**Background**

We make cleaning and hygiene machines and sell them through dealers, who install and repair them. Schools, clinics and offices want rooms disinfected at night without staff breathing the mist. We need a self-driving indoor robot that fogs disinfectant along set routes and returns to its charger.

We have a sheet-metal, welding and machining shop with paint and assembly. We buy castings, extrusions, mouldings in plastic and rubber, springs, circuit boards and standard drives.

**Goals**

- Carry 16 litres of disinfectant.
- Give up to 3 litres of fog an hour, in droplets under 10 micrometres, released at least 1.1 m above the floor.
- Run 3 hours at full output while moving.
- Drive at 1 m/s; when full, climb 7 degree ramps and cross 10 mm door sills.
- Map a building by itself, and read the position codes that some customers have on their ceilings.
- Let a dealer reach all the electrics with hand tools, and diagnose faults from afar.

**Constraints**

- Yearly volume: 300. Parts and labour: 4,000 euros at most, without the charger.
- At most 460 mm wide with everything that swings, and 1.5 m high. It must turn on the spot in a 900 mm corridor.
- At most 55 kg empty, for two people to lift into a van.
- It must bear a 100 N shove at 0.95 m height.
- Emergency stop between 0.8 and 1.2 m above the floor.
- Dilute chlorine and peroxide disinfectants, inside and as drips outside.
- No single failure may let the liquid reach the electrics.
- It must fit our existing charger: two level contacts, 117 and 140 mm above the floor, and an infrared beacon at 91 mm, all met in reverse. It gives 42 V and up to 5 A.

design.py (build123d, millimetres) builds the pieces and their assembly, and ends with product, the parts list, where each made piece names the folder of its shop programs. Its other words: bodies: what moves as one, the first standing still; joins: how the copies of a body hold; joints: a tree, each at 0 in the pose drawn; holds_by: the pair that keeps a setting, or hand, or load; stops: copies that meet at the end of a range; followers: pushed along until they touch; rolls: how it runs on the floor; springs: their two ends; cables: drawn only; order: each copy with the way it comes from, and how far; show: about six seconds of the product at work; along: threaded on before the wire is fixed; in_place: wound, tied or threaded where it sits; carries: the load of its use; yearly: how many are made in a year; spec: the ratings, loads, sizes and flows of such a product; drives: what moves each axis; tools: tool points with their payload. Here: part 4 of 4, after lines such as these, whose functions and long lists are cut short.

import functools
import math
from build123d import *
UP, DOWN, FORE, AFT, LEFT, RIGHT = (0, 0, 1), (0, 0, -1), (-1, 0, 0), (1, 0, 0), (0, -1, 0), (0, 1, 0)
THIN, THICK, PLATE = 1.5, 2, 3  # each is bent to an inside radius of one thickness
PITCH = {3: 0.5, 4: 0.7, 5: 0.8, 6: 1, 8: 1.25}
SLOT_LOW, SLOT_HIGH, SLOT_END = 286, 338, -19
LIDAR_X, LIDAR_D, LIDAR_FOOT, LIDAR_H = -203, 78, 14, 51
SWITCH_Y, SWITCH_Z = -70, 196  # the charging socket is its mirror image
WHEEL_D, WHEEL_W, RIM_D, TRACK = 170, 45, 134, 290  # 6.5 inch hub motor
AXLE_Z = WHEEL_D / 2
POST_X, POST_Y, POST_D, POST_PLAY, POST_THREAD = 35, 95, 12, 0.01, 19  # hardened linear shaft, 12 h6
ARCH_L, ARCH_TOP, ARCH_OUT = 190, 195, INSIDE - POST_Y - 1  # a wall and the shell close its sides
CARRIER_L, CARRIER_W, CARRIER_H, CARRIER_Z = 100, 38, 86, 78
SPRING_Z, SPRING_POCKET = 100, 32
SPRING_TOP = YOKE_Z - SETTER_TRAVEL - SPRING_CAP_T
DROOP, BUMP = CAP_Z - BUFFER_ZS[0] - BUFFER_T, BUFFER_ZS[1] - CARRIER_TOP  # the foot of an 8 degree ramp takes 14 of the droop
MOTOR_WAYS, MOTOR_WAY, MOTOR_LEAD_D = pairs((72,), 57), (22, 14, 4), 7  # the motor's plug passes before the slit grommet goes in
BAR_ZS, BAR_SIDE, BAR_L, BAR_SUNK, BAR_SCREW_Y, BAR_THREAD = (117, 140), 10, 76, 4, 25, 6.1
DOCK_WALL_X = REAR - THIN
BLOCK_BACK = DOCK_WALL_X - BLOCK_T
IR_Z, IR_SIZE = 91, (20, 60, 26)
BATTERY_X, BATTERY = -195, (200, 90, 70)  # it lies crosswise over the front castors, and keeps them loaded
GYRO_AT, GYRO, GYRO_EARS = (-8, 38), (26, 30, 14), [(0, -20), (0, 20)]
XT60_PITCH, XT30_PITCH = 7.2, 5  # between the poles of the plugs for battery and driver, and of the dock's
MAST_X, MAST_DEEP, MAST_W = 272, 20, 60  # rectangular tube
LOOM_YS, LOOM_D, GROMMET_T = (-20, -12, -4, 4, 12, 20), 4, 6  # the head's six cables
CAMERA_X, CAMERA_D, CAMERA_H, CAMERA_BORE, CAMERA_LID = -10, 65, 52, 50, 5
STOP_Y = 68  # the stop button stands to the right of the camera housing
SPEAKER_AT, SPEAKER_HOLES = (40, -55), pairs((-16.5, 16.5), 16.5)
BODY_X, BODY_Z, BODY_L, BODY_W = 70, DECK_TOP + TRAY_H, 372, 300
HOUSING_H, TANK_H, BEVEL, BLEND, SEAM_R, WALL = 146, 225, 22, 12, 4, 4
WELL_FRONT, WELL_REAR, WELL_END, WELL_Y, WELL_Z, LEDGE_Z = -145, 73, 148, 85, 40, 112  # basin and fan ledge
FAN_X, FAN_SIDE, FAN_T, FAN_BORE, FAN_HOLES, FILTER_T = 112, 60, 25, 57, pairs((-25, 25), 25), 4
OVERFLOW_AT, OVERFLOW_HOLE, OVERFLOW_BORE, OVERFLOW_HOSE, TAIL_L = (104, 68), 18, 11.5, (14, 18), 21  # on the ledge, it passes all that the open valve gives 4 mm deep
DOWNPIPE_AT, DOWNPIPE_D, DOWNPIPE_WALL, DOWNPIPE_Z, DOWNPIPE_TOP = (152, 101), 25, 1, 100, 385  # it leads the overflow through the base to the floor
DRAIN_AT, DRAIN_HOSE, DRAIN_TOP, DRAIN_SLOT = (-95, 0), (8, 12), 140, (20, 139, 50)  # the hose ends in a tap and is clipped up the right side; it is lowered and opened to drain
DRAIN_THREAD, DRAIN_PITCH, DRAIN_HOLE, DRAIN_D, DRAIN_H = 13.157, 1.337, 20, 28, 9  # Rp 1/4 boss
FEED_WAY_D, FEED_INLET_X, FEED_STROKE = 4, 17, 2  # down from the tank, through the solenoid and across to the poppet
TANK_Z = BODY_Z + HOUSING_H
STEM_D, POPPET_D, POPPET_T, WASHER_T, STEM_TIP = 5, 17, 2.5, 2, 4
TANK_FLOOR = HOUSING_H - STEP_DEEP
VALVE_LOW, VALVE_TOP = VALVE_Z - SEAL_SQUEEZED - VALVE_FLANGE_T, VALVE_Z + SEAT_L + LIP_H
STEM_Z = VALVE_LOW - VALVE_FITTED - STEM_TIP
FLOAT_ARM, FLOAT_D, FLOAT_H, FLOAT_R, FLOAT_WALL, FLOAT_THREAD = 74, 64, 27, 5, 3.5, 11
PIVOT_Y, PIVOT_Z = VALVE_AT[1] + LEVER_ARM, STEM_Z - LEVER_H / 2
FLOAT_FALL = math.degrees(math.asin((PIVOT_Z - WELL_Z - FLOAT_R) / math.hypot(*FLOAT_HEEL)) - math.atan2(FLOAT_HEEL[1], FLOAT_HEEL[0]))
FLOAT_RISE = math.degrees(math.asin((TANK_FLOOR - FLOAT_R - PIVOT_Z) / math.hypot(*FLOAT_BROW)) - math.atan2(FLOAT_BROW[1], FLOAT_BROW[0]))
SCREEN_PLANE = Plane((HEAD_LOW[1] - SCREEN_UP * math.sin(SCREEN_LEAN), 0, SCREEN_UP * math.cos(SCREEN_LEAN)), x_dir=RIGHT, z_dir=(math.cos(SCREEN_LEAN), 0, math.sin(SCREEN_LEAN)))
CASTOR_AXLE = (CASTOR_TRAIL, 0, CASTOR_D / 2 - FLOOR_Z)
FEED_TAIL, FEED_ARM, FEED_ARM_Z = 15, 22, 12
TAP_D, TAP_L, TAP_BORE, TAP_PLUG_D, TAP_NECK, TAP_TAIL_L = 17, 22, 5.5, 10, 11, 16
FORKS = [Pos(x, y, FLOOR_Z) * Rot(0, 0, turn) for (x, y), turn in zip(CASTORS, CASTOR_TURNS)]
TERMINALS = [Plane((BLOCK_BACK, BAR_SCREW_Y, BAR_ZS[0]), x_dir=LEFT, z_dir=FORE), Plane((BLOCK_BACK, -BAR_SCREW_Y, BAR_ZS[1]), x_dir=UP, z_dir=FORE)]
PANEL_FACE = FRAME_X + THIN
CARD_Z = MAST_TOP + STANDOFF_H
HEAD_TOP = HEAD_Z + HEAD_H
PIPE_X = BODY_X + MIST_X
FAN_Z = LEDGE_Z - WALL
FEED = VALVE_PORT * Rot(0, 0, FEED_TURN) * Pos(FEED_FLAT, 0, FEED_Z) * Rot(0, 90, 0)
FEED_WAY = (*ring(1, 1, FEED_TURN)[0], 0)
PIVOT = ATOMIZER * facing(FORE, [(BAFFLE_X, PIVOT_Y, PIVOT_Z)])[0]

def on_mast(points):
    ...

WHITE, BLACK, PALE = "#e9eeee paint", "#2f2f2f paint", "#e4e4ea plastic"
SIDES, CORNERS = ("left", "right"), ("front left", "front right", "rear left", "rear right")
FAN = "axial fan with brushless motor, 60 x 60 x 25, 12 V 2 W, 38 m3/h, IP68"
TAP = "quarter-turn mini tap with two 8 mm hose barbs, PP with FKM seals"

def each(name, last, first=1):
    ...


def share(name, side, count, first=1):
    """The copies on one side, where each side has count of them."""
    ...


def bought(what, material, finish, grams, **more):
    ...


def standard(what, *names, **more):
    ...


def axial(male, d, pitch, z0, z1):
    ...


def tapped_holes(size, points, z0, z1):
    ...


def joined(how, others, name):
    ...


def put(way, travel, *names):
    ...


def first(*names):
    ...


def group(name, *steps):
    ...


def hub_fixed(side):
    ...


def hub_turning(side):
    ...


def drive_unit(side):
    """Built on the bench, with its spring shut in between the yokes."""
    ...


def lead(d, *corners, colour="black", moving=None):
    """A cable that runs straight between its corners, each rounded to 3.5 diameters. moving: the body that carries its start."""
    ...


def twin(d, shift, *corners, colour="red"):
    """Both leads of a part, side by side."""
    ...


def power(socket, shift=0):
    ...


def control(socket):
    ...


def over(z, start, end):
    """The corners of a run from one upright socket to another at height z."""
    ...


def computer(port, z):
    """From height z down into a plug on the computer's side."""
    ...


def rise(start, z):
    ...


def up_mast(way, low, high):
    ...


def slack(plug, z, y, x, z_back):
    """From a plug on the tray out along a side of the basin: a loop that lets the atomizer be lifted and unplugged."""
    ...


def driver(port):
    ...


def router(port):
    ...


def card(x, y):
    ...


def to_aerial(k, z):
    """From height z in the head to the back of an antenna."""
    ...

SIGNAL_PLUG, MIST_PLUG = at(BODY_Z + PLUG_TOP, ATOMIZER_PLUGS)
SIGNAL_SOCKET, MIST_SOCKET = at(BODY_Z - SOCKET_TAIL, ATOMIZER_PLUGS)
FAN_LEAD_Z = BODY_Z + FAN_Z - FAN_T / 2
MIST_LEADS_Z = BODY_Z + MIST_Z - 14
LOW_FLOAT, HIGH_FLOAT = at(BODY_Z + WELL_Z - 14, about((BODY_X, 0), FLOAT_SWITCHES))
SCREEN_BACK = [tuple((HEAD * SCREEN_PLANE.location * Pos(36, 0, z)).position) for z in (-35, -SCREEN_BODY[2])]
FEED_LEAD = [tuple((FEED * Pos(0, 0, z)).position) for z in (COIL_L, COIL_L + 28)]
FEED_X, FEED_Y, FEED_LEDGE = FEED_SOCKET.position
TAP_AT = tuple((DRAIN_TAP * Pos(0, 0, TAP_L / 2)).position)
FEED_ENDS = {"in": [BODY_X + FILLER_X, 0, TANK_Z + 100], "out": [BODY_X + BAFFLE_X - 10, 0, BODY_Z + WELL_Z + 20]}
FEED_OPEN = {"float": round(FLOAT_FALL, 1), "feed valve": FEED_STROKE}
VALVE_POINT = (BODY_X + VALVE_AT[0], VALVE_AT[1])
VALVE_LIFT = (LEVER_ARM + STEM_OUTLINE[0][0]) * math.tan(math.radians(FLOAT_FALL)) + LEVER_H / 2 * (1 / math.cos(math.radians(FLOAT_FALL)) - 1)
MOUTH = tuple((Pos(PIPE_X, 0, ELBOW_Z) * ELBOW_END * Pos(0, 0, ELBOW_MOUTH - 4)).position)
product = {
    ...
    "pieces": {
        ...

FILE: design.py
        "Filler strainer": bought("filler strainer basket 70 x 60, PP with an 80 micron mesh", "PP", "white plastic", 18),
        "Drain tap": bought(TAP, "PP", "white plastic", 5), "Drain tap handle": bought(TAP, "PP", "blue plastic", 2.5),
        "Outlet elbow": bought("PVC socket bend 63, 45 degrees, thin wall", "PVC", PALE, 85),
        "Float": bought("hollow PP float 64 x 27 with an M5 insert", "PP", "white plastic", 35, threads=tapped_holes(5, [(0, 0)], 0, -FLOAT_THREAD)),
        "Drain elbow": bought("elbow hose barb fitting R1/4, hose 8 mm, PVDF", "PVDF", "white plastic", 7, threads=axial(True, DRAIN_THREAD, DRAIN_PITCH, 0, 11)),
        "Drain hose": bought("silicone hose 8 x 12", "silicone", "white rubber", 19, tube=DRAIN_HOSE[1]), "Overflow hose": bought("silicone hose 14 x 18", "silicone", "white rubber", 18, tube=OVERFLOW_HOSE[1]),
        "Drain clamp": bought("stepless ear clamp 10.8 to 13.3, hose clip", "stainless steel 316", "stainless steel", 2), "Overflow clamp": bought("stepless ear clamp 16 to 19.2, hose clip", "stainless steel 316", "stainless steel", 2.5),
        "Hose clip": bought("nylon snap-in clip for a 12 mm hose, 10 wide, M4", "PA6", "white plastic", 1.4, flexible=True),
        "Tank nut": bought("blind rivet nut M5, hexagonal shank, flat head, sheet 3-5.5, stainless", "stainless steel 316", "stainless steel", 2.2, threads=axial(False, 5, PITCH[5], -9, -14.5)),
        "Wide washer": bought("extra large washer M5, DIN 440 R, 18 x 2, stainless", "stainless steel 316", "stainless steel", 3.7),
        "Low level switch": bought("float switch M10 x 34, PP, with its seal", "PP", "white plastic", 10, threads=axial(True, 10, 1.5, 0, -14)),
        "High level switch": bought("float switch M10 x 60, opens on a rising level, PP, with its seal", "PP", "white plastic", 12, threads=axial(True, 10, 1.5, 0, -14)),
        "Level switch nut": bought("lock nut M10, PP", "PP", "white plastic", 1, threads=axial(False, 10, 1.5, 0, 4)),
        "Fan frame": bought(FAN, "PBT", "black plastic", 38), "Fan rotor": bought(FAN, "PBT", "dark grey plastic", 26), "Fan filter": bought("fan filter 60 mm with foam mat", "ABS", "black plastic", 8),

        **standard("CLINCH M6", "Castor nut"), **standard("CLINCH M5", "Dowel nut", "Nose nut", "Housing nut"), **standard("CLINCH M4", "Panel nut", "Deck nut"),
        **standard("CLINCH M3", "Tray nut"), **standard("STUD M5x15", "Cradle stud"), **standard("ISO7040 M5", "Cradle nut"), **standard("STANDOFF M3x10", "Board standoff", "Head standoff"),
        **standard("STUD M4x12", "Strap stud"), **standard("ISO10511 M4", "Strap nut"), **standard("STANDOFF M4x10", "Computer standoff"), **standard("ISO4026 M8x30", "Preload screw"), **standard("ISO4032 M8", "Preload nut"),
        **standard("ISO7380 M6x20", "Post screw", finish="blackened steel"), **standard("ISO7380 M5x10", "Yoke screw"), **standard("ISO10642 M5x20", "Cap screw"),
        **standard("ISO10642 M6x12", "Castor screw", finish="blackened steel"), **standard("ISO4762 M6x12", "Mast screw"),
        **standard("ISO7380 M5x8", "Nose screw", finish="blackened steel"), **standard("ISO7380 M4x6", "Dock screw", "Unit screw", "Lug screw"),
        **standard("ISO7380 M4x8", "Deck screw", "Panel screw"), **standard("ISO7380 M4x10", "Bar screw", "Block screw"), **standard("TAPPING 2.9x9.5", "Head screw"),
        **standard("ISO7045 M3x6", "Infrared screw", "Tray screw", "Board screw", "Lidar screw", "Card screw"), **standard("ISO7045 M3x8", "Camera screw"),
        **{name: {"bought": what, "material": "stainless steel 316", "finish": "stainless steel"} for name, what in (
            ("Mist screw", "ISO7380 M4x10"), ("Fan screw", "ISO7380 M4x40"), ("Fan nut", "ISO10511 M4"), ("Pivot screw", "ISO7380 M4x10"), ("Pivot clip", "DIN6799 5"), ("Valve clip", "DIN6799 3.2"),
            ("Float screw", "ISO7380 M5x16"), ("Dowel screw", "ISO4762 M5x40"), ("Housing screw", "ISO7380 M5x12"), ("Tank screw", "ISO7380 M5x40"), ("Hose clip screw", "TAPPING 4.2x9.5"))},
    },
    "bodies": {
        "base": ["Floor plate-1"],
        **{f"{name} carrier": [f"Wheel carrier-{k + 1}", f"Axle cap-{k + 1}", *share("Cap screw", k, 4), *share("Post bush", k, 2), *share("Post bush", k, 2, 5), *share("Bush spacer", k, 2), *hub_fixed(k)] for k, name in enumerate(SIDES)},
        **{f"{name} wheel": hub_turning(k) for k, name in enumerate(SIDES)},
        **{f"{name} fork": [f"Castor fork-{k + 1}"] for k, name in enumerate(CORNERS)},
        **{f"{name} castor wheel": [f"Castor wheel-{k + 1}"] for k, name in enumerate(CORNERS)},
        "lidar head": ["Lidar head-1"], "fan rotor": ["Fan rotor-1"], "float": ["Float lever-1", "Float-1", "Float screw-1"], "poppet": ["Valve stem-1", "Valve washer-1", "Valve clip-1"], "stop button": ["Stop button head-1"],
        "plunger": ["Feed plunger-1"], "tap handle": ["Drain tap handle-1"],
    },
    "joins": [
        # frame, cradles and mast are MIG welded, the shell is TIG welded from inside, tight round the slot and at its top corners, and the collar, neck, mist guide, kerb, overflow tail and bosses are spin welded
        # post, yoke, cap, castor, mast, dowel, float and pivot screws go in with threadlocker, and the mast's foot is bedded on sealant
        # the tank's and the housing's screws take no threadlocker; they bear on HDPE through wide washers, and are drawn up to 0.5 N m only
        *joined("weld", [*each("Wheel arch", 2), *each("Arch wall", 2), *each("Dock gusset", 2), *each("Rear upright", 2), "Rear frame-1", "Front bracket-1", "Downpipe-1"], "Floor plate-1"),
        *joined("weld", [*each("Rear upright", 2), "Rear frame-1", *each("Dowel pad", 2)], "Mast bridge-1"),
        *[[f"{a}-{k}", f"{b}-{k}", "weld"] for k in (1, 2) for a, b in (("Front upright", "Wheel arch"), ("Arch wall", "Wheel arch"), ("Wheel guard", "Wheel cradle"))],
        *joined("weld", [*each("Shell lug", 2), "Lidar shelf-1", "Slot ceiling-1"], "Shell-1"), *joined("weld", ["Lidar shelf-1", "Slot ceiling-1"], "Slot liner-1"),
        *joined("weld", ["Mast foot-1", "Head plate-1", *each("Mast gusset", 2)], "Mast tube-1"), *joined("weld", each("Mast gusset", 2), "Mast foot-1"),
        *joined("weld", ["Pipe collar-1", "Filler neck-1", "Mist guide-1", "Port boss-1"], "Tank-1"), *joined("weld", ["Drain boss-1", "Overflow tail-1", "Fan kerb-1"], "Atomizer housing-1"),
        *joined("press", each("Castor nut", 16) + each("Strap stud", 4), "Floor plate-1"), *joined("press", each("Computer standoff", 4), "Battery strap-1"), *joined("press", each("Panel nut", 6), "Rear frame-1"),
        *[[nut, post, "press"] for nut, post in zip(each("Dowel nut", 2), each("Front upright", 2))],
        *joined("press", each("Nose nut", 2), "Front bracket-1"), *joined("press", each("Deck nut", 4), "Shell-1"), *joined("press", each("Housing nut", 2), "Atomizer tray-1"),
        *joined("press", each("Board standoff", 10) + each("Tray nut", 4), "Electronics tray-1"), *joined("press", each("Head standoff", 8), "Head plate-1"),
        *[join for k in (0, 1) for join in (*joined("press", share("Cradle stud", k, 4), f"Wheel cradle-{k + 1}"), [f"Axle cap-{k + 1}", f"Hub axle-{k + 1}", "clamp"])],
        *[[buffer, post, "press"] for buffer, post in zip(each("Droop buffer", 8), 2 * each("Guide post", 4))],
        *joined("press", each("Motor grommet", 2), "Floor plate-1"), *joined("snap", [*each("Deck grommet", 2), "Downpipe grommet-1"], "Deck-1"),
        *joined("crimp", each("Tank nut", 4), "Atomizer housing-1"), ["Tank gasket-1", "Atomizer housing-1", "press"],
        *[join for name, tail in (("Drain", "Drain elbow-1"), ("Overflow", "Overflow tail-1")) for join in ([f"{name} hose-1", tail, "press"], [f"{name} clamp-1", f"{name} hose-1", "crimp"])],
        ["Drain hose-1", "Drain tap-1", "press"], ["Drain clamp-2", "Drain hose-1", "crimp"], ["Hose clip-1", "Drain hose-1", "clamp"],
        ["Loom grommet-1", "Mast bridge-1", "press"], ["Loom grommet-2", "Head plate-1", "press"], ["Valve washer-1", "Valve stem-1", "press"],
        *joined("glue", ["Mobile antenna-1", "Wireless antenna-1"], "Head shell-1"), ["Battery pad-1", "Battery strap-1", "glue"], ["Deck gasket-1", "Deck-1", "glue"],
        ["Display-1", "Head shell-1", "glue"], ["Camera window-1", "Camera housing-1", "glue"],
        ["Mist pipe-1", "Outlet elbow-1", "glue"],
        ["Lid seal-1", "Filler lid-1", "press"], *joined("rests", ["Filler lid-1", "Filler strainer-1"], "Filler neck-1"),  # the lid is a hand's push fit on its O-ring
        *joined("press", each("Pipe seal", 2), "Pipe collar-1"), *joined("press", each("Pipe seal", 2), "Mist pipe-1"),  # the pipe is pushed in and aimed by hand, and the O-rings' friction keeps it so
    ],
    "joints": [
        *[{"name": f"{name} suspension", "type": "slide", "on": "base", "moves": f"{name} carrier", "at": [0, side * POST_Y, AXLE_Z], "axis": UP, "range": [-DROOP, BUMP]} for name, side in zip(SIDES, (-1, 1))],
        *[{"name": f"{name} wheel", "type": "hinge", "on": f"{name} carrier", "moves": f"{name} wheel", "at": [0, side * TRACK / 2, AXLE_Z], "axis": LEFT} for name, side in zip(SIDES, (-1, 1))],
        *[{"name": f"{name} swivel", "type": "hinge", "on": "base", "moves": f"{name} fork", "at": list(fork.position), "axis": UP} for name, fork in zip(CORNERS, FORKS)],
        *[{"name": f"{name} castor", "type": "hinge", "on": f"{name} fork", "moves": f"{name} castor wheel", "at": list((fork * Pos(CASTOR_AXLE)).position), "axis": LEFT} for name, fork in zip(CORNERS, FORKS)],
        {"name": "lidar scan", "type": "hinge", "on": "base", "moves": "lidar head", "at": [LIDAR_X, 0, SLOT_LOW + LIDAR_FOOT], "axis": UP},
        {"name": "fan", "type": "hinge", "on": "base", "moves": "fan rotor", "at": [BODY_X + FAN_X, 0, BODY_Z + FAN_Z - 10], "axis": UP},
        {"name": "float", "type": "hinge", "on": "base", "moves": "float", "at": [VALVE_POINT[0], PIVOT_Y, BODY_Z + PIVOT_Z], "axis": FORE, "range": [-round(FLOAT_RISE, 1), round(FLOAT_FALL, 1)], "holds_by": "load"},
        {"name": "valve", "type": "slide", "on": "base", "moves": "poppet", "at": [*VALVE_POINT, BODY_Z + TANK_FLOOR], "axis": UP, "range": [0, round(VALVE_LIFT + 0.1, 1)]},
        {"name": "feed valve", "type": "slide", "on": "base", "moves": "plunger", "at": list(FEED.position), "axis": FEED_WAY, "range": [0, FEED_STROKE]},  # its own spring shuts it
        {"name": "drain tap", "type": "hinge", "on": "base", "moves": "tap handle", "at": list(TAP_AT), "axis": RIGHT, "range": [0, 90], "holds_by": ["Drain tap-1", "Drain tap handle-1"]},
        {"name": "stop button", "type": "slide", "on": "base", "moves": "stop button", "at": [MAST_X + CAMERA_X, STOP_Y, HEAD_TOP + 11], "axis": DOWN, "range": [0, 5]},
    ],
    "stops": [
        *[stop for k, name in enumerate(SIDES) for stop in ({"joint": f"{name} suspension", "at": -DROOP, "between": [f"Axle cap-{k + 1}", f"Droop buffer-{2 * k + 1}"]},
                                                            {"joint": f"{name} suspension", "at": BUMP, "between": [f"Wheel carrier-{k + 1}", f"Droop buffer-{2 * k + 5}"]})],
        {"joint": "float", "at": round(FLOAT_FALL, 1), "between": ["Float-1", "Atomizer housing-1"]}, {"joint": "float", "at": -round(FLOAT_RISE, 1), "between": ["Float-1", "Tank-1"]},
        {"joint": "valve", "at": 0, "between": ["Valve washer-1", "Valve seat-1"]},
    ],
    "followers": [{"joint": "valve", "between": ["Valve stem-1", "Float lever-1"], "toward": -1}],
    "springs": [
        *[{"copy": f"Wheel spring-{k + 1}", "from": ["base", [0, side * POST_Y, SPRING_TOP]], "to": [f"{SIDES[k]} carrier", [0, side * POST_Y, SPRING_Z]]} for k, side in enumerate((-1, 1))],
        {"copy": "Valve spring-1", "from": ["base", [*VALVE_POINT, BODY_Z + VALVE_LOW]], "to": ["poppet", [*VALVE_POINT, BODY_Z + STEM_Z + STEM_TIP]]},
    ],
    "drives": [
        *[{"joint": f"{name} wheel", "by": [f"Hub stator-{k + 1}", f"Hub magnets-{k + 1}"], "rated": 5, "peak": 12, "speed": 680, "brake": False} for k, name in enumerate(SIDES)],  # 1 m/s
        {"joint": "lidar scan", "by": ["Lidar base-1", "Lidar head-1"], "rated": 0.01, "peak": 0.02, "speed": 3600, "brake": False},
        {"joint": "fan", "by": ["Fan frame-1", "Fan rotor-1"], "rated": 0.003, "peak": 0.006, "speed": 27000, "brake": False},
        {"joint": "feed valve", "by": ["Feed solenoid-1", "Feed plunger-1"], "rated": 1, "peak": 1.5, "speed": 100, "brake": False},
    ],
    "tools": [{"on": "Tank-1", "at": [BODY_X, 0, TANK_Z + 80], "payload_kg": 16}],
    "rolls": {"along": FORE, "wheels": [[f"{name} wheel", f"Tyre-{k + 1}"] for k, name in enumerate(SIDES)] + [[f"{name} castor", f"Castor wheel-{k + 1}"] for k, name in enumerate(CORNERS)]},
    "carries": [{"on": ["Atomizer tray-1"], "newtons": 160}],

    # Rails. Battery: 37 V (42 V full), 14 Ah, through F1, 20 A, on leads of 2.5 mm2 as far as the motor driver. It is charged at 42 V, 3 to 5 A from the contact bars or the socket, each through a diode, then a shunt and F3.
    #   The controller reads the volts ahead of each diode and the shunt's current by the charge lead; a plug in the socket opens its contact, which holds K1 and K2 off in hardware.
    #   Drive rail: 37 V, 15.5 A peak, behind the DC relays K1 and K2 in series, each of which can break it alone. It feeds the motor driver (13 A at peak torque and full speed),
    #   and through F2 the mist module (2.5 A, switched by Q1). Each coil runs through one block of the stop button and a transistor of the controller, which leaves it off until a reset.
    #   K1 closes first, K3 charges the driver's capacitors through 68 ohm, then K2 closes; the controller reads the volts behind K1 and K2, and won't start on a welded contact.
    #   12 V, 3 A from U1, behind the power switch: computer, router, three relay coils, fan, feed solenoid.   5 V, 3 A from U2, behind the power switch: head, controller board and its sensors.
    # Hub motors: three phases, Hall sensors and encoder in one cable each to the motor driver, which the controller board commands by RS485 and which also brakes them.
    # Controller board: fan and solenoid outputs, both float switches and the mist thermistor by the signal plug; gyroscope; infrared unit; mist and relay commands and the rails' volts by the link; USB to the computer.
    #   The solenoid is open only while the robot fogs, held at a third of its power; the high level switch shuts it in hardware, and so does any loss of power.
    # Computer: lidar and camera by USB, which also feeds them; router by Ethernet, and from there the interface board, which drives display and speaker.
    # Router and computer each have a coaxial lead up the mast to an antenna in the head.
    "cables": [
        *[lead(MOTOR_LEAD_D, (0, side * (POST_Y - CARRIER_W / 2), AXLE_Z), (0, side * 44, AXLE_Z), (x, y, AXLE_Z), (x, y, driver(name)[2]), driver(name), moving=f"{name} carrier")
          for name, side, (x, y) in zip(SIDES, (-1, 1), MOTOR_WAYS)],
        *twin(3.5, (0, XT60_PITCH / 2, 0), (BATTERY_X + BATTERY[1] / 2, 36, 166), (146, 36, 166), (146, 36, 262), *rise(power("battery"), 262)[::-1]),
        *twin(3.5, (0, -XT60_PITCH / 2, 0), *over(250, power("driver"), driver("supply"))),
        lead(2.5, *over(240, tuple(TERMINALS[1].from_local_coords((18, 0, 2.4))), power("dock", -XT30_PITCH / 2)), colour="red"),
        lead(2.5, tuple(TERMINALS[0].from_local_coords((18, 0, 2.4))), *over(232, (BLOCK_BACK - 2.4, -4, BAR_ZS[0]), power("dock", XT30_PITCH / 2))),
        lead(4, (PANEL_FACE - 18.5, -SWITCH_Y, SWITCH_Z), *over(280, (238, -SWITCH_Y, SWITCH_Z), power("jack"))),
        lead(4, (PANEL_FACE - 32, SWITCH_Y, SWITCH_Z), *over(246, (228, SWITCH_Y, SWITCH_Z), power("switch"))),
        lead(4, *over(236, power("link"), control("link")), colour="grey"),
        lead(4, *over(226, power("charge"), control("charge")), colour="grey"),
        lead(4, *rise(power("computer"), 260), *computer("supply", 260)),
        lead(3, *over(242, power("router"), router("supply"))),
        lead(4, *rise(router("computer"), 266), *computer("network", 266), colour="blue"),
        lead(4, *rise(control("usb"), 260), *computer("usb", 260), colour="grey"),
        lead(4, *rise((LIDAR_X, 0, SLOT_LOW + 5), 260), *computer("lidar", 260)),
        lead(3, *over(230, (*GYRO_AT, ARCH_TOP + THICK + GYRO[2] + 2), control("gyro")), colour="grey"),
        lead(3, *over(256, control("driver"), driver("bus")), colour="grey"),
        lead(3, *over(284, control("infrared"), (247, -20, IR_Z)), (DOCK_WALL_X - IR_SIZE[0], -20, IR_Z), colour="grey"),
        lead(5, *over(304, power("mist"), MIST_SOCKET), colour="red"),
        lead(5, *over(312, control("atomizer"), SIGNAL_SOCKET), colour="grey"),
        lead(LOOM_D, *rise(power("stop"), 326), *up_mast(5, 326, 970), *rise((MAST_X + CAMERA_X, STOP_Y, HEAD_TOP - 47), 970)[::-1], colour="yellow"),
        lead(LOOM_D, *rise(power("head"), 336), *up_mast(1, 336, 990), *rise(card(0, -36), 990)[::-1], colour="red"),
        lead(LOOM_D, *rise(router("head"), 292), *up_mast(3, 292, 992), *rise(card(20, 24), 992)[::-1], colour="blue"),
        lead(LOOM_D, *computer("camera", 273)[::-1], *up_mast(2, 273, 995), *rise((MAST_X + CAMERA_X, 0, HEAD_TOP), 1025)[::-1]),
        lead(LOOM_D, *rise(router("aerial"), 318), *up_mast(4, 318, 1000), *to_aerial(0, 1000)),
        lead(LOOM_D, *computer("aerial", 266)[::-1], (200, -40, 266), *up_mast(0, 266, 1000), *to_aerial(1, 1000)),
        lead(2, *rise(card(0, 36), SCREEN_BACK[0][2]), *SCREEN_BACK, colour="white"),
        *twin(1.5, (0, 1, 0), *over(982, card(20, -24), (*on_mast([SPEAKER_AT])[0], CARD_Z + 19))),
        lead(5, *slack(MIST_PLUG, 474, -130, PIPE_X, MIST_LEADS_Z), (PIPE_X, -48, MIST_LEADS_Z), colour="red"),
        lead(3, *slack(SIGNAL_PLUG, 462, -122, PIPE_X - 16, MIST_LEADS_Z), (PIPE_X - 16, -45, MIST_LEADS_Z), colour="grey"),  # thermistor
        lead(3, *slack(SIGNAL_PLUG, 466, -112, 110, FAN_LEAD_Z), (BODY_X + FAN_X, -112, FAN_LEAD_Z), (BODY_X + FAN_X, -FAN_SIDE / 2, FAN_LEAD_Z)),
        lead(3, *rise(SIGNAL_PLUG, 470), (SIGNAL_PLUG[0], -117, 470), (FEED_X + 22, -117, 470), (FEED_X + 22, FEED_Y - 25, 470), *rise((FEED_X, FEED_Y, FEED_LEDGE - FEED_TAIL), 470)[::-1]),
        lead(3, *FEED_LEAD, *[(FEED_X + 40, y, FEED_LEDGE + FEED_ARM_Z) for y in (FEED_LEAD[1][1], FEED_Y)], (FEED_X + FEED_ARM, FEED_Y, FEED_LEDGE + FEED_ARM_Z), colour="grey"),  # its loop lets the tank be lifted and unplugged
        *twin(1.5, (0.6, 0.6, 0.6), *slack(SIGNAL_PLUG, 458, -108, LOW_FLOAT[0], 406), *rise(LOW_FLOAT, 406)[::-1], colour="white"),
        *twin(1.5, (0.6, 0.6, 0.6), *slack(SIGNAL_PLUG, 453, -102, 20, 402), (20, HIGH_FLOAT[1], 402), *rise(HIGH_FLOAT, 402)[::-1], colour="white"),
    ],
    # The tank is filled in place through its strainer, and the basin drains through its tap while the solenoid keeps the tank shut. For service four screws free the tank and two the housing, which is tilted on its slack leads while both plugs are undone.
    # Each drive unit with its plugged lead, each castor and the dock box come out downward, and the head shell lifts off its plate.
    "order": [
        *drive_unit(0), *drive_unit(1),
        group("dock", first("Dock box-1"), {"put": ["Infrared unit-1"], "path": [[-5, 0, 0], [0, 0, 90]]}, put(AFT, 15, each("Infrared screw", 4)),
              group("contacts", first("Contact block-1"), put(AFT, 15, each("Contact bar", 2)), put(FORE, 10, each("Bar sleeve", 4)), put(FORE, 10, each("Ring terminal", 2)), put(FORE, 20, each("Bar screw", 4))),
              {"put": ["@contacts"], "path": [[-30, 0, 0], [0, 0, 70]]}, put(AFT, 20, each("Block screw", 4))),
        group("strap", first("Battery strap-1"), put(DOWN, 90, each("Computer standoff", 4)), put(DOWN, 80, "Battery pad-1")),
        group("electronics", first("Electronics tray-1"), put(DOWN, 30, each("Board standoff", 10), each("Tray nut", 4)), put(UP, 30, "Power board-1", "Controller board-1", "Router-1", "Gyroscope-1"), put(UP, 30, each("Board screw", 14))),
        group("shell", first("Shell-1"), put(UP, 20, each("Deck nut", 4)), put(DOWN, 180, "Lidar shelf-1"), put(FORE, 260, "Slot liner-1"), put(FORE, 270, "Slot ceiling-1"),
              put(DOWN, 30, each("Shell lug", 2))),
        group("rear frame", first("Rear frame-1"), put(FORE, 50, each("Panel nut", 6))),
        group("front bracket", first("Front bracket-1"), put(AFT, 30, each("Nose nut", 2))),
        *[group(f"upright {k}", first(f"Front upright-{k}"), put(DOWN, 260, f"Dowel nut-{k}")) for k in (1, 2)],
        group("deck", first("Deck-1"), put(UP, 20, each("Deck grommet", 2), "Downpipe grommet-1"), put(DOWN, 40, "Deck gasket-1")),
        group("tray", first("Atomizer tray-1"), put(DOWN, 30, each("Housing nut", 2)), put(UP, 30, "Signal socket-1", "Atomizer socket-1"), put(DOWN, 30, each("Atomizer socket nut", 2))),
        group("rear panel", first("Rear panel-1"), put(AFT, 40, "Power switch-1", "Charging socket-1"), put(FORE, 40, "Power switch nut-1", "Charging socket nut-1")),
        group("head", first("Head shell-1"), {"put": ["Mobile antenna-1", "Wireless antenna-1"], "path": [[10, 0, 0], [0, 0, -90]]}, put(UP, 10, "Camera-1"), put(UP, 60, "Camera housing-1"), put(DOWN, 120, each("Camera screw", 5)), put(UP, 10, "Camera window-1"),
              put(UP, 110, "Stop button body-1", "Stop button head-1"), put(DOWN, 120, "Stop button nut-1"), put(DOWN, 120, "Stop button contacts-1"),
              put(tuple(SCREEN_PLANE.z_dir), 60, "Display-1")),
        group("mast", first("Mast foot-1"), put(UP, 20, "Mast tube-1"), put(FORE, 30, each("Mast gusset", 2)), put(UP, 20, "Head plate-1"), put(DOWN, 20, each("Head standoff", 8)),
              put(UP, 20, "Loom grommet-2", "Interface board-1", "Speaker-1"), put(UP, 30, each("Card screw", 8)), put(UP, 60, "@head"), put(DOWN, 20, each("Head screw", 4))),
        group("lever", first("Float lever-1"), put(DOWN, 20, "Float-1"), put(UP, 25, "Float screw-1")),
        group("float", first("Mist clamp-1"), put(FORE, 20, "Lever pivot-1"), put(AFT, 130, "Pivot screw-1"), put(FORE, 40, "@lever"), {"put": ["Pivot clip-1"], "from": list((PIVOT * Pos(-1, 0, 0)).position - PIVOT.position), "travel": 20}),
        group("mist module", first("Mist module-1", each("Piezo disc", 6)), put(UP, 15, "Mist seal-1")),
        group("drain hose", first("Drain hose-1"), put(LEFT, 15, "Drain clamp-1"), put(UP, 15, "Drain clamp-2"), put(UP, 25, "Drain tap-1", "Drain tap handle-1")),
        group("housing", first("Atomizer housing-1"), put(DOWN, 50, "Drain boss-1"), put(DOWN, 120, "Overflow tail-1"), put(UP, 50, "Fan kerb-1"), put(UP, 25, each("Tank nut", 4)), put(DOWN, 50, "Drain elbow-1"),
              put(RIGHT, 20, "Hose clip-1"), put(RIGHT, 30, "Hose clip screw-1"), put(RIGHT, 160, "@drain hose"), put(DOWN, 110, "Overflow clamp-1"), {"put": ["Overflow hose-1"], "in_place": "threaded"},
              put(DOWN, 50, "@mist module"), put(UP, 120, "@float"), put(UP, 120, each("Mist screw", 6)),
              put(UP, 130, "Low level switch-1", "High level switch-1"), put(DOWN, 45, each("Level switch nut", 2)),
              put(DOWN, 120, "Fan frame-1", "Fan rotor-1"), put(DOWN, 90, "Fan filter-1"), put(UP, 50, each("Fan seal", 4)), put(UP, 90, each("Fan screw", 4)), put(DOWN, 85, each("Fan nut", 4)),
              put(UP, 55, "Feed socket-1"), put(DOWN, 120, "Feed socket nut-1"), put(UP, 45, "Feed plug-1"), put(UP, 25, "Tank gasket-1")),
        group("valve", first("Valve seat-1"), put(UP, 25, "Port seal-1"), group("poppet", first("Valve stem-1"), put(DOWN, 50, "Valve washer-1")), put(UP, 50, "@poppet"),
              put(DOWN, 25, "Valve spring-1"), put(FORE, 25, "Valve clip-1")),
        group("lid", first("Filler lid-1"), put(DOWN, 15, "Lid seal-1")),
        group("pipe", first("Mist pipe-1"), put(UP, 45, "Outlet elbow-1")),
        group("tank", first("Tank-1"), put(UP, 50, "Pipe collar-1", "Filler neck-1"), put(DOWN, 65, "Mist guide-1", "Port boss-1"), put(UP, 35, each("Pipe seal", 2)),
              put(FEED_WAY, 240, "Feed solenoid-1", "Feed plunger-1"), put(DOWN, 55, "@valve"), put(UP, 110, "Filler strainer-1"), put(UP, 45, "@lid")),

        first("Floor plate-1"), put(UP, 20, each("Castor nut", 16)), put(DOWN, 20, each("Strap stud", 4)), put(UP, 20, each("Wheel arch", 2), each("Rear upright", 2), "@rear frame", "@front bracket"),
        put(UP, 290, each("Arch wall", 2), each("Dock gusset", 2), "Downpipe-1"),
        put(UP, 200, "@upright 1", "@upright 2", "Mast bridge-1"), put(UP, 25, each("Dowel pad", 2)),
        put(DOWN, 90, "@left drive", "@right drive"), put(UP, 90, each("Cradle nut", 8)), put(UP, 30, each("Yoke screw", 8, 5)), put(UP, 90, each("Motor grommet", 2)),
        *[put(DOWN, 20, f"Castor plate-{k}", f"Castor fork-{k}", f"Castor wheel-{k}") for k in range(1, 5)], put(DOWN, 120, each("Castor screw", 16)),
        put(DOWN, 50, "@dock"), put(DOWN, 60, each("Dock screw", 4)),
        put(UP, 260, "Battery-1"), {"put": ["Motor driver-1"], "path": [[0, 0, 45], [160, 0, 0]]}, put(UP, 260, "@strap"), put(UP, 260, each("Strap nut", 4), "Navigation computer-1"), put(UP, 260, each("Unit screw", 8)),
        put(UP, 200, "@electronics"), put(UP, 200, each("Tray screw", 4)),
        group("body", first("@shell"), {"put": ["Lidar base-1", "Lidar head-1"], "from": FORE, "travel": 120}, put(DOWN, 180, each("Lidar screw", 3))),
        put(UP, 280, "@body"), put(UP, 260, each("Lug screw", 2)), put(FORE, 20, each("Nose screw", 2)),
        put(UP, 20, "Loom grommet-1"), put(UP, 20, "@mast"), put(UP, 30, each("Mast screw", 4)),
        {"put": ["@deck"], "path": [[0, 0, 40], [-60, 0, 0]]}, put(UP, 20, each("Deck screw seal", 4), each("Dowel seal", 4)), put(UP, 20, each("Deck screw", 4)), put(AFT, 45, "@rear panel"), put(AFT, 20, each("Panel screw", 6)),
        put(UP, 30, "@tray"), put(UP, 35, each("Atomizer dowel", 4)), put(UP, 50, each("Dowel screw", 4)), put(UP, 40, "Signal plug-1", "Atomizer plug-1"),
        {"put": ["@housing"], "path": [[0, 0, 70], [-400, 0, 0]]}, put(UP, 160, each("Wide washer", 2)), put(UP, 160, each("Housing screw", 2)),
        {"put": ["@tank"], "path": [[0, 0, 75], [-400, 0, 0]]}, put(UP, 220, each("Wide washer", 6, 3)), put(UP, 260, each("Tank screw", 4)), put(UP, 40, "@pipe"),
    ],
    "show": [
        {"move": {**FEED_OPEN, "lidar scan": 360, "fan": 720}, "seconds": 0.8},
        {"move": {"roll": 100, "rear left swivel": 180, "rear right swivel": -180, "float": 0, "lidar scan": 900, "fan": 1800}, "seconds": 1.2},
        {"move": {"roll": 500, "left suspension": 10, "right suspension": 10, "lidar scan": 1350, "fan": 2700}, "seconds": 1.1, "steady": True},
        {"move": {"roll": 900, "left suspension": 0, "right suspension": 0, "lidar scan": 1800, "fan": 3600}, "seconds": 1.1, "steady": True},
        {"move": {"roll": 0, "front left swivel": 180, "front right swivel": -180, "rear left swivel": 0, "rear right swivel": 0, "feed valve": 0, "lidar scan": 2520, "fan": 5040}, "seconds": 2},
    ],
    "spec": {
        "size": [None, 360, 1368], "grams": 44000, "volts": 37, "watts": 140, "run_hours": 3,  # dry mass, and the draw on the move at full mist
        "loads": [{"on": "Head plate-1", "newtons": 100, "way": FORE}],  # a shove, which head and mast must bear; pushing it round to map a building takes about 20 N
        "flows": [*[{"of": "water", "bar": 0.02, **FEED_ENDS, "open": FEED_OPEN, "shut": {**FEED_OPEN, valve: 0}, "bore": 1.5} for valve in FEED_OPEN],  # either valve alone shuts the tank off
                  {"of": "water", "bar": 0.005, "in": [BODY_X + DRAIN_AT[0], DRAIN_AT[1], BODY_Z + WELL_Z - 2], "out": [*TAP_AT[:2], TAP_AT[2] + TAP_L], "open": {"drain tap": 90}, "shut": {"drain tap": 0}, "bore": 5},
                  {"of": "water", "bar": 0.001, "in": [BODY_X + OVERFLOW_AT[0], OVERFLOW_AT[1], BODY_Z + LEDGE_Z - WALL], "out": [*DOWNPIPE_AT, DOWNPIPE_Z + 5], "bore": 10},
                  {"of": "air", "bar": 0.001, "in": [BODY_X + FAN_X, 20, BODY_Z + LEDGE_Z + 5], "out": list(MOUTH), "bore": 20}],
    },
}
